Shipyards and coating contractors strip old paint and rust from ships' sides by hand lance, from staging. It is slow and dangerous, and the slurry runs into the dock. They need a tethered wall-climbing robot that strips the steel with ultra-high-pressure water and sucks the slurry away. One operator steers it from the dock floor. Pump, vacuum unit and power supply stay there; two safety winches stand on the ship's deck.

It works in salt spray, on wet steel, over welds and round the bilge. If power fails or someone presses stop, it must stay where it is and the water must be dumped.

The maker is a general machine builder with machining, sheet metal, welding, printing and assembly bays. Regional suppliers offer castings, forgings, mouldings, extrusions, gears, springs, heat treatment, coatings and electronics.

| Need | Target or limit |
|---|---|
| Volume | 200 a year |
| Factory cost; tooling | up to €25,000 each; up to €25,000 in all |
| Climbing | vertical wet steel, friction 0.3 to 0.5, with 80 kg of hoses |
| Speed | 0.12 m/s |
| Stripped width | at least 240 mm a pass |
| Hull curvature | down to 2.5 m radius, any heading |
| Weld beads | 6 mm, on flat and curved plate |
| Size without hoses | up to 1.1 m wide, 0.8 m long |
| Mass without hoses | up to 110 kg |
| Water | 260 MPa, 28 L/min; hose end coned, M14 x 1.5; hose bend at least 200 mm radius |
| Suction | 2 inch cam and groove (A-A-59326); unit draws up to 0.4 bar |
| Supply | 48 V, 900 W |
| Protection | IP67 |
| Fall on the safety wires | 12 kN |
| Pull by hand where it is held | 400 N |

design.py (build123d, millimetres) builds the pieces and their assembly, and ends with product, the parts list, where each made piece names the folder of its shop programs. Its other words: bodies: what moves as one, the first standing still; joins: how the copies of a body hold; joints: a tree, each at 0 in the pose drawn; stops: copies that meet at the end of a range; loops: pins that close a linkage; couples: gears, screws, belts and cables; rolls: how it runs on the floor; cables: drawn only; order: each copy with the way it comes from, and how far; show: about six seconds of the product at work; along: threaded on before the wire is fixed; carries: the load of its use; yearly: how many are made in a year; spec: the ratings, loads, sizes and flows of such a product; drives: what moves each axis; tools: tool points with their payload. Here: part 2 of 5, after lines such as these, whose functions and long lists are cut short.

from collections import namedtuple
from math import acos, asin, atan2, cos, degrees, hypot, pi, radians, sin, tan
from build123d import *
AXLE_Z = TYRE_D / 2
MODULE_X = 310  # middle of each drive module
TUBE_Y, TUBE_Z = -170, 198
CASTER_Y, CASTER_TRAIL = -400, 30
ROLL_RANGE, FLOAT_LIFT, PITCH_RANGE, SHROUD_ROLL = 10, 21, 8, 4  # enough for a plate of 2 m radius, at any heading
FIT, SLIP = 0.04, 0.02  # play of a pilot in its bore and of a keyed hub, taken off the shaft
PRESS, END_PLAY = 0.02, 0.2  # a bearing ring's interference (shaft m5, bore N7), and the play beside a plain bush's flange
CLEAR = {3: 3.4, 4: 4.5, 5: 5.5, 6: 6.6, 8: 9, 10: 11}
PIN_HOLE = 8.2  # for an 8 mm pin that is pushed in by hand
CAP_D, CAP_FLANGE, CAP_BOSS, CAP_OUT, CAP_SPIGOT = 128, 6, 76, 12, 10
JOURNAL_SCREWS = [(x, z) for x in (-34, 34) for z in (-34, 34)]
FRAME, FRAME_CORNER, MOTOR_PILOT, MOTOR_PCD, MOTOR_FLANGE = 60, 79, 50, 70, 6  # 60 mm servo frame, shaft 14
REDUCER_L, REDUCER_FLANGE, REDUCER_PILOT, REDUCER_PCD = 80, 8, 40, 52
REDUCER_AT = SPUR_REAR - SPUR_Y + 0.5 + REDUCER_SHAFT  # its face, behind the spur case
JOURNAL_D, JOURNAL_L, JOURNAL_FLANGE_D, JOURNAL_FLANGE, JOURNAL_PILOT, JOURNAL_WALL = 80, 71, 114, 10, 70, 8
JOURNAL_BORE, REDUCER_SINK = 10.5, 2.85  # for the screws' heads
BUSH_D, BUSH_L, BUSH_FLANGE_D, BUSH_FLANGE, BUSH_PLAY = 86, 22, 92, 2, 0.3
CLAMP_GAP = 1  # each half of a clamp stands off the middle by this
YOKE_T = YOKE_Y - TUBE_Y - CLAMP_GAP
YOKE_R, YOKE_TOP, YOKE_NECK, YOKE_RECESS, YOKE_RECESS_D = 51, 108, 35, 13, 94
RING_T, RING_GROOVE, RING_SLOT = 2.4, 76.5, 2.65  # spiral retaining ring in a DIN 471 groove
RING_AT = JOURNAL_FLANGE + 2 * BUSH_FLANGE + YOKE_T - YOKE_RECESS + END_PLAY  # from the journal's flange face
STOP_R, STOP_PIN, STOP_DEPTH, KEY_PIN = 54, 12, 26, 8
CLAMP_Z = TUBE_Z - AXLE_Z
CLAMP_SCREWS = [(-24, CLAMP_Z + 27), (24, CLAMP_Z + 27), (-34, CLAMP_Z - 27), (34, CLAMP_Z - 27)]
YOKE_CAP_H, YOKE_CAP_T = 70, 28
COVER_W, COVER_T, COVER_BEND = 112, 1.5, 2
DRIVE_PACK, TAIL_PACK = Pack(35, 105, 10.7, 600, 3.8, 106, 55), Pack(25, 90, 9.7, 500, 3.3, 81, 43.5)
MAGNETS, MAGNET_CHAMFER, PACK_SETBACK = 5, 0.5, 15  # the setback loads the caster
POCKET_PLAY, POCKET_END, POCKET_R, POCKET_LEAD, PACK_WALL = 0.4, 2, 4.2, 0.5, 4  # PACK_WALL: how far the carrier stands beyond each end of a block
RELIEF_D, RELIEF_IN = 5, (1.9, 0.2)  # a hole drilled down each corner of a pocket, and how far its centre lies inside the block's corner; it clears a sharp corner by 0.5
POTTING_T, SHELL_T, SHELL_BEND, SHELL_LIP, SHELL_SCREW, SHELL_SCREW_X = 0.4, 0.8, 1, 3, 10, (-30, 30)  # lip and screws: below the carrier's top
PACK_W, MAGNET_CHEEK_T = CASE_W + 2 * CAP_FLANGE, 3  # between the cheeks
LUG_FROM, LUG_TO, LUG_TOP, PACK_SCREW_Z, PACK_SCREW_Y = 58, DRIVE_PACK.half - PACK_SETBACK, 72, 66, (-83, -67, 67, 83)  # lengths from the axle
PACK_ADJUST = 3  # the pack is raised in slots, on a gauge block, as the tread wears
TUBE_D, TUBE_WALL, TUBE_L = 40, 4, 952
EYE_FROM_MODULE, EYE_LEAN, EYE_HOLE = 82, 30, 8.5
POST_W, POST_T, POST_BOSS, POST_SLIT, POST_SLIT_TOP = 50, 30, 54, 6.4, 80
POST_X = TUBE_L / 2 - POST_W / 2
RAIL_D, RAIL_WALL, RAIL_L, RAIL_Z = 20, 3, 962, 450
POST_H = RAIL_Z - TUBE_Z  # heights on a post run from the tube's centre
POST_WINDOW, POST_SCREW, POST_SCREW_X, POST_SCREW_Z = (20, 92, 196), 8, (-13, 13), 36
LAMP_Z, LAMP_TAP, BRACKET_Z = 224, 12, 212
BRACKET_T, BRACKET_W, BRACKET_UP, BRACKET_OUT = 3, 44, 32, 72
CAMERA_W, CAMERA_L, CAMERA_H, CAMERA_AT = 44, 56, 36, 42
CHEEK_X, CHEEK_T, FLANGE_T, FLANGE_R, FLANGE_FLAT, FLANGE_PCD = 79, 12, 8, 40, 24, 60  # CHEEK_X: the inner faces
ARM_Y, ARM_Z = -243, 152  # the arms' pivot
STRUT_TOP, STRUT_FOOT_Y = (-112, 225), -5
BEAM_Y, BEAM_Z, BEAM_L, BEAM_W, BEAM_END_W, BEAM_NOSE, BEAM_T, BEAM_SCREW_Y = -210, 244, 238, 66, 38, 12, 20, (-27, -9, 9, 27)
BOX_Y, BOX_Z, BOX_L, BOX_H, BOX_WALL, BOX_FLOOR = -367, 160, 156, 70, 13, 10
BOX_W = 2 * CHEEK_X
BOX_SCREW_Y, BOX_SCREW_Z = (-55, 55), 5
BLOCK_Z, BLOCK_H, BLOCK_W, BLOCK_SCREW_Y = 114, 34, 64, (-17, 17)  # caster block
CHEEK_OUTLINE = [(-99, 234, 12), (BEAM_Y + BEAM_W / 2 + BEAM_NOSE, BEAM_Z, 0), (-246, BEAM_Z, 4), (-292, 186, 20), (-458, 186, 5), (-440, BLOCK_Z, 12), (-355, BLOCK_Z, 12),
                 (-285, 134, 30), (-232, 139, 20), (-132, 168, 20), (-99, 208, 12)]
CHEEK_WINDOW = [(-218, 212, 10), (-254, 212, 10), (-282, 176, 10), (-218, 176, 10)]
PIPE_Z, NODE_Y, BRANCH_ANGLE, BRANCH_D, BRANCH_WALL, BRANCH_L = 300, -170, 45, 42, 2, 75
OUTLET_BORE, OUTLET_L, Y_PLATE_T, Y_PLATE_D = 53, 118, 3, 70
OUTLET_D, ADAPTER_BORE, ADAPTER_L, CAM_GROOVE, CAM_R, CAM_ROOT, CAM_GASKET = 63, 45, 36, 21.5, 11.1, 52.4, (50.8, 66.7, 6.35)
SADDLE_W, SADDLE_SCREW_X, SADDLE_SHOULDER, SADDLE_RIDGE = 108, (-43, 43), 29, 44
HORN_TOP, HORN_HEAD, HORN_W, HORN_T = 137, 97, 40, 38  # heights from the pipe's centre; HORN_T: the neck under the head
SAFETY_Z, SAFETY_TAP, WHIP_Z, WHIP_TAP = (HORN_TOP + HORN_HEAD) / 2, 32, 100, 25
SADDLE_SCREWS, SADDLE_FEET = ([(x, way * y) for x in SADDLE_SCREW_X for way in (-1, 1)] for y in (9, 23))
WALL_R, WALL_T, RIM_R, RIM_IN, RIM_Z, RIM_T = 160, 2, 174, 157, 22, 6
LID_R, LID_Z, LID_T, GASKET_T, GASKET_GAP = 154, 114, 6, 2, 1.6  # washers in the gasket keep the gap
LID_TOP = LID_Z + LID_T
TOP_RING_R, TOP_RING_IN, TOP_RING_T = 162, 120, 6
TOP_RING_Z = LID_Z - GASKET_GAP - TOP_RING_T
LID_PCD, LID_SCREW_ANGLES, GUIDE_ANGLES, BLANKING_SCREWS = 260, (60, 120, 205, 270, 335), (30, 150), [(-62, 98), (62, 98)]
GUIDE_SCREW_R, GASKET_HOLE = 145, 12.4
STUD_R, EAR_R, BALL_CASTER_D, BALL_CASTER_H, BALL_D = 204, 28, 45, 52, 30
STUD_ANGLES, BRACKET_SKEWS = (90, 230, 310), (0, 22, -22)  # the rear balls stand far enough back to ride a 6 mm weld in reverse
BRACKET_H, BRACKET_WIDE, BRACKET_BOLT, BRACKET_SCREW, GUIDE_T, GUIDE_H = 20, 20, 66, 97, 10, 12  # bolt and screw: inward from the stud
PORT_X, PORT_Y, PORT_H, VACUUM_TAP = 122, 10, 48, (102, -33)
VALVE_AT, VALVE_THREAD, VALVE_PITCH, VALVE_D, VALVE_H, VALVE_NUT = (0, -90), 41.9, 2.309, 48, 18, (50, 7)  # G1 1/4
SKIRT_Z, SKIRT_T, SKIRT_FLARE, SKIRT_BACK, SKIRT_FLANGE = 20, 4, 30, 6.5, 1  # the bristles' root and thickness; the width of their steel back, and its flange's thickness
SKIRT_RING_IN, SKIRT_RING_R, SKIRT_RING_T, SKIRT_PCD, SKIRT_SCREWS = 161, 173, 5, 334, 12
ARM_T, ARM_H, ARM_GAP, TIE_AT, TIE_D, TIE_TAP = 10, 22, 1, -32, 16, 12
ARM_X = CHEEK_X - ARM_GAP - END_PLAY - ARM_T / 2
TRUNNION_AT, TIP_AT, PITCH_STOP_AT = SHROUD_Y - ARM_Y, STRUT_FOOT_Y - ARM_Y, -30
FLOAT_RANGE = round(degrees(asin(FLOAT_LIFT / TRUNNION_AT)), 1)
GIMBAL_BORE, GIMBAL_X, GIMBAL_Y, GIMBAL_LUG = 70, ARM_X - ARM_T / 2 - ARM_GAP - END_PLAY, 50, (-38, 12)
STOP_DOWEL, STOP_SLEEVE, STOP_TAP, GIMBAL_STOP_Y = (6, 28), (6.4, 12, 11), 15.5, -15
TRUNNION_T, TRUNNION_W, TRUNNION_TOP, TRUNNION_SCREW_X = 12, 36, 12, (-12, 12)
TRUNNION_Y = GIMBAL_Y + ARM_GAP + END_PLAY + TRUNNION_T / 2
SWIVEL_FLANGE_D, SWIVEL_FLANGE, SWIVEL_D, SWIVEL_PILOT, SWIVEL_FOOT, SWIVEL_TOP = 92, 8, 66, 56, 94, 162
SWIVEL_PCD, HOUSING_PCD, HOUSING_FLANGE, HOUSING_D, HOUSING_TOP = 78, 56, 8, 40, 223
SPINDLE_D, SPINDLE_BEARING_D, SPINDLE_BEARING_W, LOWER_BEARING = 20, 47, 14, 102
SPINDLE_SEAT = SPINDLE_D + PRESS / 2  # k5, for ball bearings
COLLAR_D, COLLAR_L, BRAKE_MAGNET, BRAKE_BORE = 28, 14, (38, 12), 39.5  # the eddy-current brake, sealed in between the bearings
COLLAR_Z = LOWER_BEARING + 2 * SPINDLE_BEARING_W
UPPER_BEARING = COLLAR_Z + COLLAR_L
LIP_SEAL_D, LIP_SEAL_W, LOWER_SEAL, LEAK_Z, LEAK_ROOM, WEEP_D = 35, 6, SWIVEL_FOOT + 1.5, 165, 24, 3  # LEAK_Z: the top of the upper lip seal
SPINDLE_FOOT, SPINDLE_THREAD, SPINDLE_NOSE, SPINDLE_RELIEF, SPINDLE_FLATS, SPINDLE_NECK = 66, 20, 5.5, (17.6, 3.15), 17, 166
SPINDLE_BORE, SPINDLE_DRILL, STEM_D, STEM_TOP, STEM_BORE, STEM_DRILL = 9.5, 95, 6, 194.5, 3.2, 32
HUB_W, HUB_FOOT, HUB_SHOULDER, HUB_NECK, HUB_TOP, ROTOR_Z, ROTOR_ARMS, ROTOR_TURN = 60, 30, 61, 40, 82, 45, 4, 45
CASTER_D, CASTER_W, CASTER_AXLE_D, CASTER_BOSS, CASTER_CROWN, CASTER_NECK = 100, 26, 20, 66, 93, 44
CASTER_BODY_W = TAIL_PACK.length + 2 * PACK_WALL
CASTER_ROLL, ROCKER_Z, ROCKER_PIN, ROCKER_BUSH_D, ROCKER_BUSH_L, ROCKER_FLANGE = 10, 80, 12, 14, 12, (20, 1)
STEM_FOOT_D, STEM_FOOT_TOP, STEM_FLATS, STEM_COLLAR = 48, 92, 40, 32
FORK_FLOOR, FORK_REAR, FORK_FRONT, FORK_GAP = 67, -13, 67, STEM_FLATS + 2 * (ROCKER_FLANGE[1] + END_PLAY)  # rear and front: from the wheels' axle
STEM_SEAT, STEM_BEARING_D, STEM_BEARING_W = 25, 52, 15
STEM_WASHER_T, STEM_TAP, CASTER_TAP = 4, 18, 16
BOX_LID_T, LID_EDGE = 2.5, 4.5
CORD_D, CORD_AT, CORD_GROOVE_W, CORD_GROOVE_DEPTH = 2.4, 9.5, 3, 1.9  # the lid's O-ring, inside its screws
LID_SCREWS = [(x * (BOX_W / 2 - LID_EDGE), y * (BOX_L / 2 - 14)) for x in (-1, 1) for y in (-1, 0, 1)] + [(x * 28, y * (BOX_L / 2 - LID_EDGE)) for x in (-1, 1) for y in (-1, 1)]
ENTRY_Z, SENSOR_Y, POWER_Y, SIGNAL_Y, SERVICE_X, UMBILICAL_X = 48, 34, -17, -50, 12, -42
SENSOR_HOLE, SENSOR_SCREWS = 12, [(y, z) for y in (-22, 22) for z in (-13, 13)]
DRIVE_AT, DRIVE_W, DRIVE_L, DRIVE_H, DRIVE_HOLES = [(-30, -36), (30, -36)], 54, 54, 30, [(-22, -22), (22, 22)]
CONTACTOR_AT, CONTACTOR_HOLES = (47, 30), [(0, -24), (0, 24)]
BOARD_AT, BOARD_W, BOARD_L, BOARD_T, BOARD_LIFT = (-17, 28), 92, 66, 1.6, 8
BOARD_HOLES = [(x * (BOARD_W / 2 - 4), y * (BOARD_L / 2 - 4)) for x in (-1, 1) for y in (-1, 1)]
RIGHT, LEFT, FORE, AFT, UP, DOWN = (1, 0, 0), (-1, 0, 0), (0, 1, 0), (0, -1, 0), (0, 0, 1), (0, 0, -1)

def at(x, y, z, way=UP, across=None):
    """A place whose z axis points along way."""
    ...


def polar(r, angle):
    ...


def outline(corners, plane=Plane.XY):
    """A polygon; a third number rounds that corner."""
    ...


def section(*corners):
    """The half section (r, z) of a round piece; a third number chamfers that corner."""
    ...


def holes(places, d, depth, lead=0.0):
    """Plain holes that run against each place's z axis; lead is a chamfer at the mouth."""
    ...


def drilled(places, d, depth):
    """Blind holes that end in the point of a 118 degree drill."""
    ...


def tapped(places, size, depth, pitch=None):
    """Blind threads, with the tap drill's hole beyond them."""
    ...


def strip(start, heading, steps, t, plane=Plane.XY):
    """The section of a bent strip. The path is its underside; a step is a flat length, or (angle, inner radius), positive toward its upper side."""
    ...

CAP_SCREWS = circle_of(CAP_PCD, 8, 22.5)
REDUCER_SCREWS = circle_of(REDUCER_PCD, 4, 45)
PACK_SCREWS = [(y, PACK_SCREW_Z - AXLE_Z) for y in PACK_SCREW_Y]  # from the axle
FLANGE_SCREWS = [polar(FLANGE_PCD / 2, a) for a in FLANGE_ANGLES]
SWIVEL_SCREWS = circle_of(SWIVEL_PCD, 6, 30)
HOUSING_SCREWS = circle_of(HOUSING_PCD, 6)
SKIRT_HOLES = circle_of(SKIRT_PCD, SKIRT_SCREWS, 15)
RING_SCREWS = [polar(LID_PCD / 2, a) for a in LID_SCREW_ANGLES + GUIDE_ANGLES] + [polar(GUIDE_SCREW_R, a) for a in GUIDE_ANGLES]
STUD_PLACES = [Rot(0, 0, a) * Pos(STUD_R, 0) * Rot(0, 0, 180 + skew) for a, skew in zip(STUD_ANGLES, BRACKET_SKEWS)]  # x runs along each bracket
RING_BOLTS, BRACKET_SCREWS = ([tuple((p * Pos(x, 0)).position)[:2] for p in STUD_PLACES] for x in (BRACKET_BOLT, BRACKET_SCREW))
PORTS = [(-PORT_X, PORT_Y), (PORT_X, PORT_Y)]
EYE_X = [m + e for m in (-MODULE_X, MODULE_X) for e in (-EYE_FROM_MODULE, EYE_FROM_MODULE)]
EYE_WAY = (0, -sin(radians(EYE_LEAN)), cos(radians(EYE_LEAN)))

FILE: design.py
# ================================================================ roll joint
def roll_notch():
    with BuildSketch() as notch:
        SlotArc(Edge.make_circle(STOP_R, start_angle=90 - ROLL_RANGE, end_angle=90 + ROLL_RANGE), STOP_PIN + 0.1)
    return notch.face()


def make_journal():
    """A cup round the reducer, on which the module rolls; z runs rearward from the spur case. Both its faces are sealed with flange compound. The notch in its flange limits the roll."""
    pilot, r, inner = (JOURNAL_PILOT - FIT) / 2, JOURNAL_D / 2, JOURNAL_D / 2 - 5
    with BuildPart() as journal:
        revolve(section((14, -JOURNAL_WALL), (pilot, -JOURNAL_WALL, 0.5), (pilot, 0), (JOURNAL_FLANGE_D / 2, 0, 0.5), (JOURNAL_FLANGE_D / 2, JOURNAL_FLANGE, 0.5), (r, JOURNAL_FLANGE),
                        (r, RING_AT), (RING_GROOVE / 2, RING_AT), (RING_GROOVE / 2, RING_AT + RING_SLOT), (r, RING_AT + RING_SLOT), (r, JOURNAL_L, 1), (inner, JOURNAL_L, 1), (inner, 14),
                        (FRAME / 2 + 1, 10), (FRAME / 2 + 1, REDUCER_AT), (REDUCER_PILOT / 2, REDUCER_AT, 0.5), (REDUCER_PILOT / 2, REDUCER_AT - 3.5), (14, REDUCER_AT - 3.5)), Axis.Z)
        holes([at(x, y, JOURNAL_FLANGE) for x, y in JOURNAL_SCREWS], CLEAR[6], JOURNAL_FLANGE)
        holes([at(x, y, JOURNAL_FLANGE) for x, y in JOURNAL_SCREWS], JOURNAL_BORE, 6)
        holes([at(x, y, -JOURNAL_WALL, DOWN) for x, y in REDUCER_SCREWS], CLEAR[5], JOURNAL_WALL + REDUCER_AT, lead=REDUCER_SINK)
        extrude(roll_notch(), JOURNAL_FLANGE, dir=UP, mode=Mode.SUBTRACT)
    return journal.part


def make_roll_bush():
    """Flanged plain bearing; the flange lies under z = 0."""
    bore, r = (JOURNAL_D + BUSH_PLAY) / 2, (BUSH_D + 0.1) / 2
    with BuildPart() as bush:
        revolve(section((bore, -BUSH_FLANGE, 0.8), (BUSH_FLANGE_D / 2, -BUSH_FLANGE), (BUSH_FLANGE_D / 2, 0), (r, 0), (r, BUSH_L, 0.8), (bore, BUSH_L, 0.5)), Axis.Z)
    return bush.part


def make_roll_yoke():
    """Hangs a module on the cross tube; z runs rearward from its front face, y is the module's z."""
    tangent = degrees(atan2(YOKE_TOP, YOKE_NECK) - acos(YOKE_R / hypot(YOKE_NECK, YOKE_TOP)))
    x, y = polar(YOKE_R, tangent)
    with BuildPart() as yoke:
        with BuildSketch():
            Circle(YOKE_R)
            add(outline([(-x, y), (x, y), (YOKE_NECK, YOKE_TOP, 5), (-YOKE_NECK, YOKE_TOP, 5)]))
        extrude(amount=YOKE_T)
        holes([at(0, 0, YOKE_T)], YOKE_RECESS_D, YOKE_RECESS)
        holes([at(0, 0, YOKE_T - YOKE_RECESS), at(0, 0, 0, DOWN)], BUSH_D, YOKE_T / 2, lead=0.6)
        with Locations(at(0, CLAMP_Z, YOKE_T + CLAMP_GAP, RIGHT)):
            Cylinder(TUBE_D / 2, COVER_W, mode=Mode.SUBTRACT)
        tapped([at(x, y, YOKE_T) for x, y in CLAMP_SCREWS], 8, 17.5)
        holes([at(0, STOP_R, 0, DOWN)], STOP_PIN, STOP_DEPTH, lead=0.3)
    return yoke.part


def make_yoke_cap():
    """The clamp's rear half; a dowel in its middle keys it to the tube. z runs rearward from its face."""
    with BuildPart() as cap:
        with BuildSketch():
            RectangleRounded(COVER_W, YOKE_CAP_H, 5)
        extrude(amount=YOKE_CAP_T)
        chamfer(cap.faces().sort_by(Axis.Z)[-1].edges(), 1.5)
        with Locations(at(0, 0, -CLAMP_GAP, RIGHT)):
            Cylinder(TUBE_D / 2, COVER_W, mode=Mode.SUBTRACT)
        screws = [at(x, y - CLAMP_Z, YOKE_CAP_T) for x, y in CLAMP_SCREWS]
        holes(screws, CLEAR[8], YOKE_CAP_T)
        holes([at(0, 0, YOKE_CAP_T)], KEY_PIN, YOKE_CAP_T, lead=0.3)
    return cap.part


# ================================================================ magnet packs, from the hull under the middle block: x forward, y up, z across
def make_magnet_cheek():
    """Hangs the magnet pack from a bearing cap; with new tyres the screws lie at the foot of their slots. The origin is the axle."""
    r, foot = CAP_D / 2 + 2, DRIVE_PACK.deck + PACK_ADJUST + 0.5 - AXLE_Z
    half = [(r - 6, -20, 0), (LUG_TO, foot + 19, 6), (LUG_TO, foot, 4)]
    with BuildPart() as cheek:
        with BuildSketch():
            Circle(r)
            add(outline(half + [(-x, y, c) for x, y, c in half[::-1]]))
            Circle(CAP_BOSS / 2 + 0.2, mode=Mode.SUBTRACT)
            with Locations(*CAP_SCREWS):
                Circle(CLEAR[5] / 2, mode=Mode.SUBTRACT)
            with Locations(*[(y, z + PACK_ADJUST / 2) for y, z in PACK_SCREWS]):
                SlotCenterToCenter(PACK_ADJUST, CLEAR[6], rotation=90, mode=Mode.SUBTRACT)
        extrude(amount=MAGNET_CHEEK_T)
    return cheek.part


BLOCK_STEPS = [k - (MAGNETS - 1) / 2 for k in range(MAGNETS)]
pack_width = lambda pack: pack.length + 2 * PACK_WALL
pack_tilt = lambda pack: BLOCK_STEPS[-1] * pack.step  # of the outer blocks


def on_arc(pack, k):
    """The place on the pack's underside that lies k blocks ahead of its middle."""
    return Pos(0, pack.gap + pack.arc) * Rot(0, 0, k * pack.step) * Pos(0, -pack.arc)


def magnet_places(pack):
    """A block's north is its -y: down in the middle, toward the middle beside it, and up at both ends."""
    return [on_arc(pack, k) * Pos(0, pack.side / 2) * Rot(0, 0, -90 * k) for k in BLOCK_STEPS]


def carrier_outline(pack, top):
    """A flat under each block, closed by the corners given, which run from front to rear."""
    corners = [(on_arc(pack, k) * Pos(pack.arc * tan(radians(pack.step / 2)), 0)).position for k in BLOCK_STEPS[:-1]]
    end = corners[-1].Y + (pack.half - corners[-1].X) * tan(radians(pack_tilt(pack)))
    return outline([(-pack.half, end, 2), *[(c.X, c.Y) for c in corners], (pack.half, end, 2), *top])


def pocket_outline(pack, k):
    """The mouth of a block's pocket; it faces the hull."""
    with BuildSketch() as sketch:
        RectangleRounded(pack.side + POCKET_PLAY, pack.length + 2 * POCKET_END, POCKET_R)
    return on_arc(pack, k) * at(0, 0, 0, AFT) * sketch.face()


def pocket_reliefs(pack, k):
    """The mouths of the holes that free a pocket's corners."""
    across, along = pack.side / 2 - RELIEF_IN[0], pack.length / 2 - RELIEF_IN[1]
    return [on_arc(pack, k) * at(x * across, 0, z * along, AFT) for x in (-1, 1) for z in (-1, 1)]


def pocket_room(pack, k):
    """What is cut away for a block: the pocket, its corner holes and the lead-in round its mouth."""
    mouth = pocket_outline(pack, k)
    with BuildPart() as room:
        extrude(mouth, -pack.side)
        extrude(Pos(mouth.normal_at() * -POCKET_LEAD) * mouth, POCKET_LEAD, taper=-45)
        with Locations(*pocket_reliefs(pack, k)):
            Cylinder(RELIEF_D / 2, pack.side, align=(Align.CENTER, Align.CENTER, Align.MAX))
    return room.part


def shell_screws(pack, out=0.0):
    return [at(way * (pack.half + out), pack.deck - SHELL_SCREW, z, (way, 0, 0)) for way in (-1, 1) for z in SHELL_SCREW_X]


def carrier(pack, deck, rib, rib_w):
    """A deck as wide as the pack and a narrower rib. A pocket for each block keeps it in place and from turning while the next goes in."""
    pockets = [pocket_room(pack, k) for k in BLOCK_STEPS]
    with BuildPart() as part:
        extrude(deck, pack_width(pack) / 2, both=True)
        extrude(rib, rib_w / 2, both=True)
        add(pockets, mode=Mode.SUBTRACT)
        tapped(shell_screws(pack), 4, 9)
    return part.part


def yoke_outlines():
    half, deck = DRIVE_PACK.half, DRIVE_PACK.deck
    lug = [(LUG_TO, LUG_TOP, 3), (LUG_FROM, LUG_TOP, 3), (LUG_FROM - LUG_TOP + deck, deck, 10)]
    lugs = [(PACK_SETBACK + x, y, r) for x, y, r in lug] + [(PACK_SETBACK - x, y, r) for x, y, r in [*lug[::-1], (LUG_TO, deck, 10)]]
    return [carrier_outline(DRIVE_PACK, [*top, (-half, deck)]) for top in ([(half, deck)], lugs)]


def make_magnet_yoke():
    """Carrier of a drive pack. Its two lugs stand between the cheeks; a Halbach row needs no iron behind it."""
    with BuildPart() as yoke:
        add(carrier(DRIVE_PACK, *yoke_outlines(), PACK_W))
        tapped([at(PACK_SETBACK + x, PACK_SCREW_Z, way * PACK_W / 2, (0, 0, way)) for way in (-1, 1) for x in PACK_SCREW_Y], 6, 15)
    return yoke.part


def shell_path(pack):
    """Start, heading and steps of a pack's shell, from the top of its rear lip."""
    tilt, r, top = pack_tilt(pack), pack.arc + POTTING_T, pack.deck - SHELL_LIP
    across, down = polar(r - SHELL_BEND, tilt - 90)
    flat = (pack.half - SHELL_BEND - across) / cos(radians(tilt))
    lip = top - (pack.gap + pack.arc + down + flat * sin(radians(tilt)))
    return (-pack.half - SHELL_T, top), -90, [lip, (90 - tilt, SHELL_BEND), flat, (2 * tilt, r), flat, (90 - tilt, SHELL_BEND), lip]


def shell(pack):
    """Non-magnetic skid, bedded in the potting, that takes the knocks and holds the blocks in."""
    with BuildPart() as part:
        extrude(strip(*shell_path(pack), SHELL_T), pack_width(pack) / 2, both=True)
        holes(shell_screws(pack, SHELL_T), CLEAR[4], SHELL_T)
    return part.part


def make_magnet_shell():
    return shell(DRIVE_PACK)


def magnet_block(pack):
    with BuildPart() as block:
        Box(pack.side, pack.side, pack.length)
        chamfer(block.edges(), MAGNET_CHAMFER)
    return block.part


def potting(pack):
    """Epoxy fills each pocket round its block and the room over the shell, so that no brine reaches a magnet."""
    flat, tilt, block = shell_path(pack)[2][2], pack_tilt(pack), magnet_block(pack)
    start = (on_arc(pack, BLOCK_STEPS[0]) * Pos(-flat, -POTTING_T)).position
    pockets = [pocket_room(pack, k) for k in BLOCK_STEPS]
    with BuildPart() as resin:
        with BuildSketch():
            add(strip(start, -tilt, [flat, (2 * tilt, pack.arc - POTTING_T), flat], 2 * POTTING_T))
            add(carrier_outline(pack, [(pack.half, pack.deck), (-pack.half, pack.deck)]), mode=Mode.SUBTRACT)
        extrude(amount=pack_width(pack) / 2, both=True)
        add(pockets)
        with Locations(*magnet_places(pack)):
            add(block, mode=Mode.SUBTRACT)
    return resin.part


# ================================================================ frame
def make_cross_tube():
    with BuildPart() as tube:
        with BuildSketch(Plane.YZ):
            Circle(TUBE_D / 2)
            Circle(TUBE_D / 2 - TUBE_WALL, mode=Mode.SUBTRACT)
        extrude(amount=TUBE_L / 2, both=True)
        holes([at(x, 0, 0, EYE_WAY) * Pos(0, 0, TUBE_D / 2) for x in EYE_X], EYE_HOLE, TUBE_D)
        holes([at(x, -TUBE_D / 2, 0, AFT) for x in (-MODULE_X, MODULE_X)], PIN_HOLE, TUBE_D / 2)  # keys of the yoke caps
    return tube.part


def make_tube_flange():
    """Welded to the cross tube; a frame cheek is screwed to it. Its flat clears the raised arm. y is up"""
    with BuildPart() as flange:
        with BuildSketch() as sketch:
            Circle(FLANGE_R)
            with Locations(Rot(0, 0, FLOAT_RANGE) * Pos(0, -FLANGE_FLAT)):
                Rectangle(2 * FLANGE_R, FLANGE_R, align=(Align.CENTER, Align.MAX), mode=Mode.SUBTRACT)
            fillet(sketch.vertices().sort_by(Axis.Y)[:2], 4)
            Circle(TUBE_D / 2 + 0.15, mode=Mode.SUBTRACT)
            with Locations(*FLANGE_SCREWS):
                Circle(4, mode=Mode.SUBTRACT)
        extrude(amount=FLANGE_T)
    return flange.part


def make_right_post():
    """Slit clamp on the tube's end, with the rail's saddle on top. The origin is the tube's centre."""
    wide, low, high = POST_WINDOW
    with BuildPart() as post:
        with BuildSketch(Plane.YZ) as side:
            Circle(POST_BOSS / 2)
            Rectangle(POST_T, POST_H - 2, align=(Align.CENTER, Align.MIN))
            fillet(side.vertices().filter_by_position(Axis.Y, 1, POST_BOSS), 12)
            Circle(TUBE_D / 2, mode=Mode.SUBTRACT)
            with Locations((0, POST_SLIT_TOP / 2)):
                SlotOverall(POST_SLIT_TOP, POST_SLIT, rotation=90, mode=Mode.SUBTRACT)
            with Locations((0, POST_H)):
                Circle(RAIL_D / 2, mode=Mode.SUBTRACT)
        extrude(amount=POST_W / 2, both=True)
        with BuildSketch(Plane.XZ):
            with Locations((0, (low + high) / 2)):
                RectangleRounded(wide, high - low, 7)
        extrude(amount=POST_T, both=True, mode=Mode.SUBTRACT)
        clamp = [at(x, POST_T / 2, POST_SCREW_Z, FORE) for x in POST_SCREW_X]
        holes(clamp, POST_SCREW, POST_T)
        holes(clamp, CLEAR[POST_SCREW], POST_T / 2)
        tapped([at(x, 0, POST_H) for x in POST_SCREW_X], 5, RAIL_D / 2 + 12)
    return post.part


def make_left_post():
    """The same, tapped for the dome lamp in front and the camera's bracket behind."""
    with BuildPart() as post:
        add(make_right_post())
        tapped([at(0, POST_T / 2, LAMP_Z, FORE)], 6, LAMP_TAP)
        tapped([at(x, -POST_T / 2, BRACKET_Z, AFT) for x in POST_SCREW_X], 5, 11)
    return post.part


RAIL_SCREW_X = [p + x for p in (-POST_X, POST_X) for x in POST_SCREW_X]


def make_rail():
    """Guard and carrying rail; the hoses are lashed to it."""
    with BuildPart() as rail:
        with BuildSketch(Plane.YZ):
            Circle(RAIL_D / 2)
            Circle(RAIL_D / 2 - RAIL_WALL, mode=Mode.SUBTRACT)
        extrude(amount=RAIL_L / 2, both=True)
        holes([at(x, 0, RAIL_D / 2) for x in RAIL_SCREW_X], CLEAR[5], RAIL_D)
    return rail.part


BRACKET_STEPS = [BRACKET_UP - 2 * BRACKET_T, (90, BRACKET_T), BRACKET_OUT - 2 * BRACKET_T]
BRACKET_HOLE_AT, CAMERA_SCREW_X = 9, (-12, 12)


def make_camera_bracket():
    """An angle on the back of the left post, with the camera under its shelf. The origin lies between its two post screws."""
    top = BRACKET_UP - BRACKET_HOLE_AT
    with BuildPart() as bracket:
        extrude(strip((0, -BRACKET_HOLE_AT), 90, BRACKET_STEPS, BRACKET_T, Plane.YZ), BRACKET_W / 2, both=True)
        holes([at(x, 0, 0, FORE) for x in POST_SCREW_X], CLEAR[5], BRACKET_T)
        holes([at(x, -CAMERA_AT, top) for x in CAMERA_SCREW_X], CLEAR[4], BRACKET_T)
    return bracket.part


PIVOT_BUSH_D = 12
FLOAT_STOP_D = round(10 - 2 * TIE_AT * sin(radians(FLOAT_RANGE)), 1)  # the tie screw's head swings in it
PITCH_STOP_D = round(STOP_DOWEL[0] - 2 * PITCH_STOP_AT * sin(radians(PITCH_RANGE)), 1)
BOX_SCREWS = [(BOX_Y + y, BOX_Z + BOX_SCREW_Z) for y in BOX_SCREW_Y]
BLOCK_SCREWS = [(CASTER_Y + y, BLOCK_Z + BLOCK_H / 2) for y in BLOCK_SCREW_Y]


def make_frame_cheek():
    """One of the two plates that carry beam, shroud arms, struts, tail box and caster. x and y are the robot's y and z, from the tube's centre."""
    top = lambda y, z: at(y - TUBE_Y, z - TUBE_Z, CHEEK_T)
    local = lambda corners: outline([(y - TUBE_Y, z - TUBE_Z, r) for y, z, r in corners])
    with BuildPart() as cheek:
        extrude(local(CHEEK_OUTLINE), CHEEK_T)
        extrude(local(CHEEK_WINDOW), CHEEK_T, mode=Mode.SUBTRACT)
        holes([top(TUBE_Y, TUBE_Z)], TUBE_D + 0.3, CHEEK_T)
        holes([at(x, y, CHEEK_T) for x, y in FLANGE_SCREWS] + [top(*p) for p in BLOCK_SCREWS], CLEAR[8], CHEEK_T)
        holes([top(*p) for p in BOX_SCREWS], CLEAR[5], CHEEK_T)
        holes([top(ARM_Y, ARM_Z)], PIVOT_BUSH_D, CHEEK_T)
        holes([top(ARM_Y + TIE_AT, ARM_Z)], FLOAT_STOP_D, CHEEK_T)
        holes([top(*STRUT_TOP)], PIN_HOLE, CHEEK_T)
        tapped([at(BEAM_Y + y - TUBE_Y, BEAM_Z - TUBE_Z, CHEEK_T / 2, FORE) for y in BEAM_SCREW_Y], 6, 17)
    return cheek.part


BEAM_SCREWS = [(x * (CHEEK_X + CHEEK_T / 2), y) for x in (-1, 1) for y in BEAM_SCREW_Y]


def make_beam():
    """Ties the cheeks together and carries the hose saddle. Its middle is wide enough to take a fall onto the safety wires."""
    step, middle = BEAM_END_W - BEAM_W / 2, CHEEK_X + CHEEK_T + 3
    half = [(BEAM_L / 2, -BEAM_W / 2, 6), (BEAM_L / 2, step, 6), (middle, step, 10), (middle, BEAM_W / 2 + BEAM_NOSE, 4)]
    with BuildPart() as beam:
        extrude(outline(half + [(-x, y, r) for x, y, r in half[::-1]]), BEAM_T)
        chamfer(beam.faces().sort_by(Axis.Z)[-1].edges(), 1)
        holes([at(x, y, BEAM_T) for x, y in BEAM_SCREWS], CLEAR[6], BEAM_T)
        holes([at(x, y, BEAM_T) for x, y in SADDLE_FEET], CLEAR[10], BEAM_T)
    return beam.part


SADDLE_DEPTH = PIPE_Z - BEAM_Z - BEAM_T


def make_saddle():
    """Lower half of the clamp that takes the hose's weight. The pipe runs along z; y is up."""
    with BuildPart() as saddle:
        with BuildSketch():
            add(outline([(x * SADDLE_W / 2, y, 2) for x, y in ((-1, -SADDLE_DEPTH), (1, -SADDLE_DEPTH), (1, -CLAMP_GAP / 2), (-1, -CLAMP_GAP / 2))]))
            Circle(OUTLET_D / 2, mode=Mode.SUBTRACT)
        extrude(amount=BEAM_W / 2, both=True)
        holes([at(x, 0, z, FORE) for x, z in SADDLE_SCREWS], 10, SADDLE_DEPTH)
        tapped([at(x, -SADDLE_DEPTH, z, AFT) for x, z in SADDLE_FEET], 10, 22.5)
    return saddle.part


SAFETY_SEAT, WHIP_SEAT = at(0, SAFETY_Z, -BEAM_W / 2, DOWN), at(-HORN_W / 2, WHIP_Z, (BEAM_W - HORN_T) / 2, LEFT)


def make_saddle_cap():
    """Upper half. Its horn holds the safety eye above the water inlet, and the whip check's eye on its left flank; the neck is cut back for the inlet's swing."""
    with BuildPart() as cap:
        half = [(SADDLE_W / 2, CLAMP_GAP / 2, 2), (SADDLE_W / 2, SADDLE_SHOULDER, 3), (HORN_W / 2 + 6, SADDLE_SHOULDER, 10), (HORN_W / 2, WHIP_Z - 20, 10), (HORN_W / 2, HORN_TOP, 12)]
        extrude(outline(half + [(-x, y, r) for x, y, r in half[::-1]]), BEAM_W / 2, both=True)
        with Locations((0, SADDLE_RIDGE, BEAM_W / 2 - HORN_T)):
            Box(SADDLE_W, HORN_HEAD - SADDLE_RIDGE, BEAM_W, align=(Align.CENTER, Align.MIN, Align.MAX), mode=Mode.SUBTRACT)
        holes([at(0, 0, BEAM_W / 2)], OUTLET_D, BEAM_W)
        holes([at(x, SADDLE_SHOULDER, z, FORE) for x, z in SADDLE_SCREWS], CLEAR[10], SADDLE_SHOULDER)
        tapped([SAFETY_SEAT], 16, SAFETY_TAP)
        tapped([WHIP_SEAT], 12, WHIP_TAP)
    return cap.part


# ================================================================ Y-junction, welded
def make_y_branch():
    """A tube along x with a two-sided mitre: one face meets the other branch, one the plate."""
    with BuildPart() as branch:
        with BuildSketch(Plane.YZ):
            Circle(BRANCH_D / 2)
            Circle(BRANCH_D / 2 - BRANCH_WALL, mode=Mode.SUBTRACT)
        extrude(amount=BRANCH_L)
        for way in (-1, 1):
            split(bisect_by=Plane(origin=(0, 0, 0), z_dir=(*polar(1, way * BRANCH_ANGLE), 0)))
    return branch.part


Y_OPENING = (52, 36)


def make_y_plate():
    with BuildPart() as plate:
        with BuildSketch():
            Circle(Y_PLATE_D / 2)
            SlotOverall(*Y_OPENING, mode=Mode.SUBTRACT)
        extrude(amount=Y_PLATE_T)
    return plate.part


def make_y_outlet():
    """Its far end is a 2 inch cam and groove adapter."""
    with BuildPart() as outlet:
        revolve(section((OUTLET_BORE / 2, 0), (OUTLET_D / 2, 0), (OUTLET_D / 2, OUTLET_L, 1.5), (ADAPTER_BORE / 2, OUTLET_L, 0.5),
                        (ADAPTER_BORE / 2, OUTLET_L - ADAPTER_L), (OUTLET_BORE / 2, OUTLET_L - ADAPTER_L - 10)), Axis.Z)
        with Locations((0, 0, OUTLET_L - CAM_GROOVE)):
            Torus(CAM_ROOT / 2 + CAM_R, CAM_R, mode=Mode.SUBTRACT)
    return outlet.part


# ================================================================ tail box
def box_entries():
    """Place and thread of each cable gland: motor power and encoder on both sides, camera on the left, service lead behind; last, the umbilical's socket."""
    side = lambda way, y: at(way * BOX_W / 2, y, ENTRY_Z, (way, 0, 0))
    rear = lambda x: at(x, -BOX_L / 2, ENTRY_Z, AFT)
    return [(side(-1, POWER_Y), 16), (side(1, POWER_Y), 16), (side(-1, SENSOR_Y), 16), (side(-1, SIGNAL_Y), 12), (side(1, SIGNAL_Y), 12), (rear(SERVICE_X), 12), (rear(UMBILICAL_X), 20)]


DRIVE_SCREWS = [(x + u, y + v) for x, y in DRIVE_AT for u, v in DRIVE_HOLES]
CONTACTOR_SCREWS = [(CONTACTOR_AT[0] + u, CONTACTOR_AT[1] + v) for u, v in CONTACTOR_HOLES]
BOARD_POSTS = [(BOARD_AT[0] + u, BOARD_AT[1] + v) for u, v in BOARD_HOLES]
SENSOR, SENSOR_TAP = at(BOX_W / 2, SENSOR_Y, ENTRY_Z, RIGHT, FORE), 8.5


def cord_line(wider=0.0):
    """The middle of the lid's O-ring, or a line beside it."""
    inset = CORD_AT - wider
    with BuildSketch() as sketch:
        RectangleRounded(BOX_W - 2 * inset, BOX_L - 2 * inset, BOX_WALL + 10 - inset)
    return sketch.face()


def make_tail_box():
    """Sealed housing for the servo drives, which cool through its floor."""
    with BuildPart() as box:
        with BuildSketch():
            RectangleRounded(BOX_W, BOX_L, 14)
        extrude(amount=BOX_H)
        with BuildSketch(Plane.XY.offset(BOX_FLOOR)):
            RectangleRounded(BOX_W - 2 * BOX_WALL, BOX_L - 2 * BOX_WALL, 10)
        extrude(amount=BOX_H, mode=Mode.SUBTRACT)
        with BuildSketch(Plane.XY.offset(BOX_H)):
            add(cord_line(CORD_GROOVE_W / 2))
            add(cord_line(-CORD_GROOVE_W / 2), mode=Mode.SUBTRACT)
        extrude(amount=-CORD_GROOVE_DEPTH, mode=Mode.SUBTRACT)
        tapped([at(x, y, BOX_H) for x, y in LID_SCREWS], 4, 9)
        tapped([at(x, y, BOX_FLOOR) for x, y in DRIVE_SCREWS + CONTACTOR_SCREWS + BOARD_POSTS], 3, 6.5)
        tapped([at(way * BOX_W / 2, y, BOX_SCREW_Z, (way, 0, 0)) for way in (-1, 1) for y in BOX_SCREW_Y], 5, 10)
        for place, size in box_entries():
            holes([place], size, BOX_WALL)
        holes([SENSOR], SENSOR_HOLE, BOX_WALL)
        tapped([SENSOR * Pos(x, y, 0) for x, y in SENSOR_SCREWS], 4, SENSOR_TAP)
    return box.part


def make_box_lid():
    with BuildPart() as lid:
        with BuildSketch():
            RectangleRounded(BOX_W, BOX_L, 14)
            with Locations(*LID_SCREWS):
                Circle(CLEAR[4] / 2, mode=Mode.SUBTRACT)
        extrude(amount=BOX_LID_T)
    return lid.part


def make_interface_board():
    """Fuse, 24 V and 3.3 V supplies, two stop loops, water permit, contactor and brake outputs, controller, CAN and tilt sensor"""
    with BuildPart() as board:
        with BuildSketch():
            Rectangle(BOARD_W, BOARD_L)
            with Locations(*BOARD_HOLES):
                Circle(1.6, mode=Mode.SUBTRACT)
        extrude(amount=BOARD_T)
    return board.part


# ================================================================ magnetic caster
def make_caster_block():
    """Holds the swivel's two bearings, between the cheeks."""
    with BuildPart() as block:
        Box(BOX_W, BLOCK_W, BLOCK_H, align=(Align.CENTER, Align.CENTER, Align.MIN))
        holes([at(0, 0, BLOCK_H), at(0, 0, 0, DOWN)], STEM_BEARING_D - PRESS, STEM_BEARING_W, lead=0.5)
        holes([at(0, 0, BLOCK_H)], STEM_BEARING_D - 6, BLOCK_H)
        tapped([at(way * BOX_W / 2, y, BLOCK_H / 2, (way, 0, 0)) for way in (-1, 1) for y in BLOCK_SCREW_Y], 8, 15)
    return block.part


STEM_END = BLOCK_Z + BLOCK_H - 0.5


def make_caster_stem():
    """Its foot stands in the body's fork, on a pin along y. The foot's underside is a cone, on which the fork's floor comes to lie at each end of the roll."""
    seat, foot, drop = STEM_SEAT / 2, STEM_FOOT_D / 2, ROCKER_Z - FORK_FLOOR
    cone = lambda r: ROCKER_Z - drop / cos(radians(CASTER_ROLL)) + r * tan(radians(CASTER_ROLL))
    with BuildPart() as stem:
        revolve(section((0, cone(foot / 3)), (foot / 3, cone(foot / 3)), (foot, cone(foot)), (foot, STEM_FOOT_TOP, 1), (STEM_COLLAR / 2, STEM_FOOT_TOP), (STEM_COLLAR / 2, BLOCK_Z),
                        (seat, BLOCK_Z), (seat, STEM_END, 0.5), (0, STEM_END)), Axis.Z)
        with Locations(*[at(0, way * STEM_FLATS / 2, ROCKER_Z, (0, way, 0)) for way in (-1, 1)]):
            Box(STEM_FOOT_D, STEM_FOOT_D, foot, align=(Align.CENTER, Align.CENTER, Align.MIN), mode=Mode.SUBTRACT)
        holes([at(0, way * STEM_FLATS / 2, ROCKER_Z, (0, way, 0)) for way in (-1, 1)], ROCKER_BUSH_D, STEM_FLATS / 2, lead=0.5)
        tapped([at(0, 0, STEM_END)], 8, STEM_TAP)
    return stem.part


def make_stem_spacer():
    length = BLOCK_H - 2 * STEM_BEARING_W
    with BuildPart() as spacer:
        revolve(section((STEM_SEAT / 2 + 0.1, 0), (STEM_COLLAR / 2, 0), (STEM_COLLAR / 2, length), (STEM_SEAT / 2 + 0.1, length)), Axis.Z)
    return spacer.part

def caster_outlines():
    half, deck = TAIL_PACK.half, TAIL_PACK.deck
    foot = 22  # how far the boss round the axle reaches on the deck
    rear = [(-foot, deck, 10), (-half, deck)]
    boss = [(half, deck), (foot, deck, 10), (-FORK_REAR, CASTER_BOSS, 8), (FORK_REAR, CASTER_BOSS, 8), *rear]
    neck = [(half, deck), (FORK_FRONT, deck, 10), (FORK_FRONT, CASTER_CROWN, 2), (FORK_REAR, CASTER_CROWN, 2), (FORK_REAR, CASTER_BOSS, 10), *rear]
    return [carrier_outline(TAIL_PACK, top) for top in (boss, neck)]


def make_caster_body():
    """Carrier of the tail pack, and the caster's fork in one; it lies as the other carriers do."""
    with BuildPart() as body:
        add(carrier(TAIL_PACK, *caster_outlines(), CASTER_NECK))
        holes([at(0, CASTER_D / 2, way * CASTER_BODY_W / 2, (0, 0, way)) for way in (-1, 1)], CASTER_AXLE_D, CASTER_BODY_W / 2, lead=0.5)
        with Locations((CASTER_TRAIL, FORK_FLOOR)):
            Box(FORK_GAP, CASTER_CROWN, CASTER_BODY_W, align=(Align.CENTER, Align.MIN, Align.CENTER), mode=Mode.SUBTRACT)
        holes([at(FORK_FRONT, ROCKER_Z, 0, RIGHT)], ROCKER_PIN, FORK_FRONT - FORK_REAR)
    return body.part


def make_caster_shell():
    return shell(TAIL_PACK)


CASTER_AXLE_END = CASTER_BODY_W / 2 + CASTER_W + 0.5


def make_caster_axle():
    """Pressed into the body by its middle."""
    press, run, w = (CASTER_AXLE_D + 0.04) / 2, (CASTER_AXLE_D - 0.25) / 2, CASTER_BODY_W / 2
    with BuildPart() as axle:
        revolve(section((0, -CASTER_AXLE_END), (run, -CASTER_AXLE_END, 0.5), (run, -w), (press, 1 - w), (press, w - 1), (run, w), (run, CASTER_AXLE_END, 0.5), (0, CASTER_AXLE_END)), Axis.Z)
        tapped([at(0, 0, way * CASTER_AXLE_END, (0, 0, way)) for way in (-1, 1)], 8, CASTER_TAP)
    return axle.part


def make_caster_wheel():
    with BuildPart() as wheel:
        revolve(section((CASTER_AXLE_D / 2, 0, 0.5), (18, 0), (18, 2), (CASTER_D / 2, 2, 3), (CASTER_D / 2, CASTER_W, 3), (CASTER_AXLE_D / 2, CASTER_W, 0.5)), Axis.Z)
    return wheel.part


# ================================================================ shroud suspension
def make_shroud_arm():
    """x runs forward from its pivot. The widest hole and the pin in it limit the pitch."""
    face = lambda x: [at(x, 0, ARM_T)]
    with BuildPart() as arm:
        with BuildSketch():
            with Locations(((TIE_AT + TIP_AT) / 2, 0)):
                SlotCenterToCenter(TIP_AT - TIE_AT, ARM_H)
        extrude(amount=ARM_T)
        holes(face(TIE_AT), CLEAR[6], ARM_T)
        holes(face(0), 8, ARM_T)
        holes(face(TRUNNION_AT), PIVOT_BUSH_D, ARM_T)
        holes(face(TRUNNION_AT + PITCH_STOP_AT), PITCH_STOP_D, ARM_T)
        holes(face(TIP_AT), PIN_HOLE, ARM_T)
    return arm.part


TIE_END = ARM_X - ARM_T / 2


def make_arm_tie():
    with BuildPart() as tie:
        revolve(section((0, -TIE_END), (TIE_D / 2, -TIE_END, 0.5), (TIE_D / 2, TIE_END, 0.5), (0, TIE_END)), Axis.Z)
        tapped([at(0, 0, way * TIE_END, (0, 0, way)) for way in (-1, 1)], 6, TIE_TAP)
    return tie.part


STOP_REACH, STOP_FACE_R = ARM_H / 2 + STOP_SLEEVE[2] + 6, 4.4  # the top of an M6 screw's head: how far below the axes, and its radius
GIMBAL_STOP_X = round((ARM_Z - LID_TOP - STOP_REACH * cos(radians(SHROUD_ROLL))) / sin(radians(SHROUD_ROLL)) - STOP_FACE_R)  # where the lid meets it
GIMBAL_STOPS = [(way * GIMBAL_STOP_X, GIMBAL_STOP_Y) for way in (-1, 1)]


def make_gimbal_ring():
    """Lies round the swivel: it pitches between the arms, and the shroud rolls on it. Two screws under it limit the roll; each is tight on a sleeve, which takes the blow to the ring's face."""
    half = [(18, -GIMBAL_Y, 20), *[(GIMBAL_X, y, 3) for y in GIMBAL_LUG], (18, GIMBAL_Y, 20)]
    with BuildPart() as gimbal:
        extrude(outline(half + [(-x, y, r) for x, y, r in half[::-1]]), ARM_H / 2, both=True)
        holes([at(0, 0, ARM_H / 2)], GIMBAL_BORE, ARM_H, lead=1)
        holes([at(0, way * GIMBAL_Y, 0, (0, way, 0)) for way in (-1, 1)], 8, GIMBAL_Y)
        tapped([at(way * GIMBAL_X, 0, 0, (way, 0, 0)) for way in (-1, 1)], 8, 15.5)
        holes([at(way * GIMBAL_X, PITCH_STOP_AT, 0, (way, 0, 0)) for way in (-1, 1)], STOP_DOWEL[0], 19, lead=0.3)
        tapped([at(x, y, -ARM_H / 2, DOWN) for x, y in GIMBAL_STOPS], 6, STOP_TAP)
    return gimbal.part


def make_trunnion_block():
    """Stands on the lid, before and behind the swivel. The roll axis is z; y is up."""
    foot, side = LID_TOP - ARM_Z, TRUNNION_W / 2
    with BuildPart() as block:
        extrude(outline([(-side, foot), (side, foot), (side, TRUNNION_TOP, 12), (-side, TRUNNION_TOP, 12)]), TRUNNION_T / 2, both=True)
        holes([at(0, 0, TRUNNION_T / 2)], PIVOT_BUSH_D, TRUNNION_T)
        tapped([at(x, foot, 0, AFT) for x in TRUNNION_SCREW_X], 6, 13)
    return block.part


# ================================================================ shroud
WALL_H = TOP_RING_Z - RIM_Z - RIM_T


def make_shroud_wall():
    with BuildPart() as wall:
        with BuildSketch():
            Circle(WALL_R)
            Circle(WALL_R - WALL_T, mode=Mode.SUBTRACT)
        extrude(amount=WALL_H)
    return wall.part


def make_shroud_rim():
    """Bottom flange; its three ears guide the ball casters."""
    with BuildPart() as rim:
        with BuildSketch() as sketch:
            Circle(RIM_R)
            with Locations(*[Rot(0, 0, a) * Pos((RIM_IN + STUD_R) / 2, 0) for a in STUD_ANGLES]):
                SlotCenterToCenter(STUD_R - RIM_IN, 2 * EAR_R)
            fillet([v for v in sketch.vertices() if abs(hypot(v.X, v.Y) - RIM_R) < 0.01 and abs(v.Y) > 1], 12)
            Circle(RIM_IN, mode=Mode.SUBTRACT)
            with Locations(*STUD_PLACES):
                Circle(BALL_CASTER_D / 2 + 0.5, mode=Mode.SUBTRACT)
            with Locations(*SKIRT_HOLES):
                Circle(3, mode=Mode.SUBTRACT)
        extrude(amount=RIM_T)
    return rim.part


def lid_seat(outer, screw, bolt):
    """The ring under the lid, cut back at the two suction ports."""
    with BuildSketch() as sketch:
        Circle(outer)
        Circle(TOP_RING_IN, mode=Mode.SUBTRACT)
        with Locations(*PORTS):
            Circle(BRANCH_D / 2, mode=Mode.SUBTRACT)
        for spots, d in ((RING_SCREWS, screw), (RING_BOLTS, bolt)):
            with Locations(*spots):
                Circle(d / 2, mode=Mode.SUBTRACT)
    return sketch.face()


def make_top_ring():
    with BuildPart() as ring:
        extrude(lid_seat(TOP_RING_R, 5, 6), TOP_RING_T)
    return ring.part


def make_lid_gasket():
    with BuildPart() as gasket:
        extrude(lid_seat(LID_R, GASKET_HOLE, GASKET_HOLE), GASKET_T)
    return gasket.part


TRUNNION_SCREWS = [(x, way * TRUNNION_Y) for way in (-1, 1) for x in TRUNNION_SCREW_X]


def make_shroud_lid():
    with BuildPart() as lid:
        with BuildSketch():
            Circle(LID_R)
            Circle(SWIVEL_PILOT / 2 + 0.2, mode=Mode.SUBTRACT)
            for spots, d in ((PORTS, BRANCH_D + 0.3), ([VALVE_AT], VALVE_THREAD + 0.4), (RING_SCREWS, CLEAR[5]), (TRUNNION_SCREWS + RING_BOLTS, CLEAR[6]),
                             (SWIVEL_SCREWS + BRACKET_SCREWS + BLANKING_SCREWS + [VACUUM_TAP], 5)):
                with Locations(*spots):
                    Circle(d / 2, mode=Mode.SUBTRACT)
        extrude(amount=LID_T)
    return lid.part


def make_port_spigot():
    """Welded into the lid; a branch hose goes over it."""
    with BuildPart() as spigot:
        with BuildSketch():
            Circle(BRANCH_D / 2)
            Circle(BRANCH_D / 2 - BRANCH_WALL, mode=Mode.SUBTRACT)
        extrude(amount=LID_T + PORT_H)
    return spigot.part


SKIRT_RING_Z = RIM_Z - SKIRT_FLANGE - SKIRT_RING_T


def make_skirt():
    """Its back stands in the rim's bore. Bristles and leaf are drawn as one band, bent as a flat plate bends them"""
    outer, under, top, sweep_angle = RIM_IN - 0.3, RIM_Z - SKIRT_FLANGE, RIM_Z + RIM_T, 90 - SKIRT_FLARE
    inner, bend = outer - SKIRT_BACK, SKIRT_Z / (1 - cos(radians(sweep_angle))) - SKIRT_T
    with BuildPart() as skirt:
        revolve(section((inner, SKIRT_Z - 1), (outer, SKIRT_Z - 1), (outer, under), (SKIRT_RING_R, under), (SKIRT_RING_R, RIM_Z), (outer, RIM_Z), (outer, top), (inner, top)), Axis.Z)
        revolve(strip((inner + 0.5, SKIRT_Z), -sweep_angle, [(sweep_angle, bend)], SKIRT_T, Plane.XZ), Axis.Z)
        holes([at(x, y, RIM_Z) for x, y in SKIRT_HOLES], CLEAR[5], SKIRT_FLANGE)
    return skirt.part


def make_skirt_ring():
    """One of two halves, which slip in sideways over the bristles and clamp the skirt's flange from below"""
    with BuildPart() as ring:
        with BuildSketch():
            Circle(SKIRT_RING_R)
            Circle(SKIRT_RING_IN, mode=Mode.SUBTRACT)
            split(bisect_by=Plane((0, 0.5, 0), z_dir=FORE))
            with Locations(*SKIRT_HOLES):
                Circle(2.5, mode=Mode.SUBTRACT)
        extrude(amount=SKIRT_RING_T)
    return ring.part


def make_stud_bracket():
    """Reaches out from the lid to a ball caster's height stud; x runs inward from the stud."""
    with BuildPart() as bracket:
        with BuildSketch():
            with Locations((BRACKET_SCREW / 2, 0)):
                SlotCenterToCenter(BRACKET_SCREW, BRACKET_WIDE)
        extrude(amount=BRACKET_H)
        for x, size in ((BRACKET_SCREW, 5), (BRACKET_BOLT, 6), (0, 10)):
            holes([at(x, 0, BRACKET_H)], CLEAR[size], BRACKET_H)
    return bracket.part


def make_lid_guide():
    """A rib that centres the lid and fends off staging; x runs from the shroud's centre, y up from the lid."""
    inner, foot = TOP_RING_R + 0.5, RIM_Z + RIM_T + 5 - LID_TOP
    with BuildPart() as guide:
        extrude(outline([(TOP_RING_IN, 0), (inner, 0, 3.5), (inner, foot, 2), (RIM_R, foot, 4), (RIM_R, GUIDE_H, 10), (TOP_RING_IN, GUIDE_H, 4)]), GUIDE_T / 2, both=True)
        holes([at(x, GUIDE_H, 0, FORE) for x in (LID_PCD / 2, GUIDE_SCREW_R)], CLEAR[5], GUIDE_H)
    return guide.part


# ================================================================ swivel and rotor; heights from the hull
def make_swivel_body():
    """Holds bearings and brake in grease, between two lip seals."""
    pilot, bore, seal = SWIVEL_PILOT / 2, (SPINDLE_BEARING_D - PRESS) / 2, LIP_SEAL_D / 2
    with BuildPart() as body:
        revolve(section((SPINDLE_D / 2 + 1, SWIVEL_FOOT), (pilot, SWIVEL_FOOT, 1), (pilot, LID_TOP), (SWIVEL_FLANGE_D / 2, LID_TOP, 0.5), (SWIVEL_FLANGE_D / 2, LID_TOP + SWIVEL_FLANGE, 1),
                        (SWIVEL_D / 2, LID_TOP + SWIVEL_FLANGE), (SWIVEL_D / 2, SWIVEL_TOP, 0.5), (bore, SWIVEL_TOP, 0.5), (bore, LOWER_BEARING),
                        (seal, LOWER_BEARING, 0.5), (seal, LOWER_SEAL), (SPINDLE_D / 2 + 1, LOWER_SEAL)), Axis.Z)
        holes([at(x, y, LID_TOP + SWIVEL_FLANGE) for x, y in SWIVEL_SCREWS], CLEAR[5], SWIVEL_FLANGE)
        tapped([at(x, y, SWIVEL_TOP) for x, y in HOUSING_SCREWS], 5, 10)
    return body.part


THREAD_FROM, THREAD_TO = SPINDLE_FOOT + SPINDLE_NOSE, HUB_TOP - 0.5


def make_spindle():
    """Hollow and hardened. Its foot shuts a seal into the hub, its stem runs in the pressure seal.
    The flats stay bare between hub and swivel body: a crowfoot spanner holds them, from below, while the hub is tightened"""
    r, thread, relief, shank = SPINDLE_SEAT / 2, SPINDLE_THREAD / 2, SPINDLE_RELIEF[0] / 2, THREAD_TO + SPINDLE_RELIEF[1]
    with BuildPart() as spindle:
        revolve(section((0, SPINDLE_FOOT), (relief, SPINDLE_FOOT, 0.3), (relief, THREAD_FROM - 1.2), (thread, THREAD_FROM), (thread, THREAD_TO), (relief, THREAD_TO), (relief, shank),
                        (r, shank), (r, COLLAR_Z), (COLLAR_D / 2, COLLAR_Z, 0.3), (COLLAR_D / 2, UPPER_BEARING, 0.3), (r, UPPER_BEARING),
                        (r, SPINDLE_NECK, 0.8), (STEM_D / 2, SPINDLE_NECK), (STEM_D / 2, STEM_TOP, 0.5), (0, STEM_TOP)), Axis.Z)
        drilled([at(0, 0, SPINDLE_FOOT, DOWN)], SPINDLE_BORE, SPINDLE_DRILL)
        holes([at(0, 0, STEM_TOP)], STEM_BORE, STEM_DRILL)
        with Locations(*[(0, way * (SPINDLE_FLATS + SPINDLE_D) / 2, HUB_TOP) for way in (-1, 1)]):
            Box(SPINDLE_D, SPINDLE_D, SWIVEL_FOOT - HUB_TOP, align=(Align.CENTER, Align.CENTER, Align.MIN), mode=Mode.SUBTRACT)
    return spindle.part


HOUSING_PILOT = SPINDLE_BEARING_D - PRESS - FIT
LEAK_WEEPS = [Rot(0, 0, 30 + 60 * k) * at(SWIVEL_D / 2, 0, LEAK_Z + WEEP_D / 2, RIGHT) for k in range(6)]  # one of them is always low, however the robot stands
INLET = at(0, 0, HOUSING_TOP)
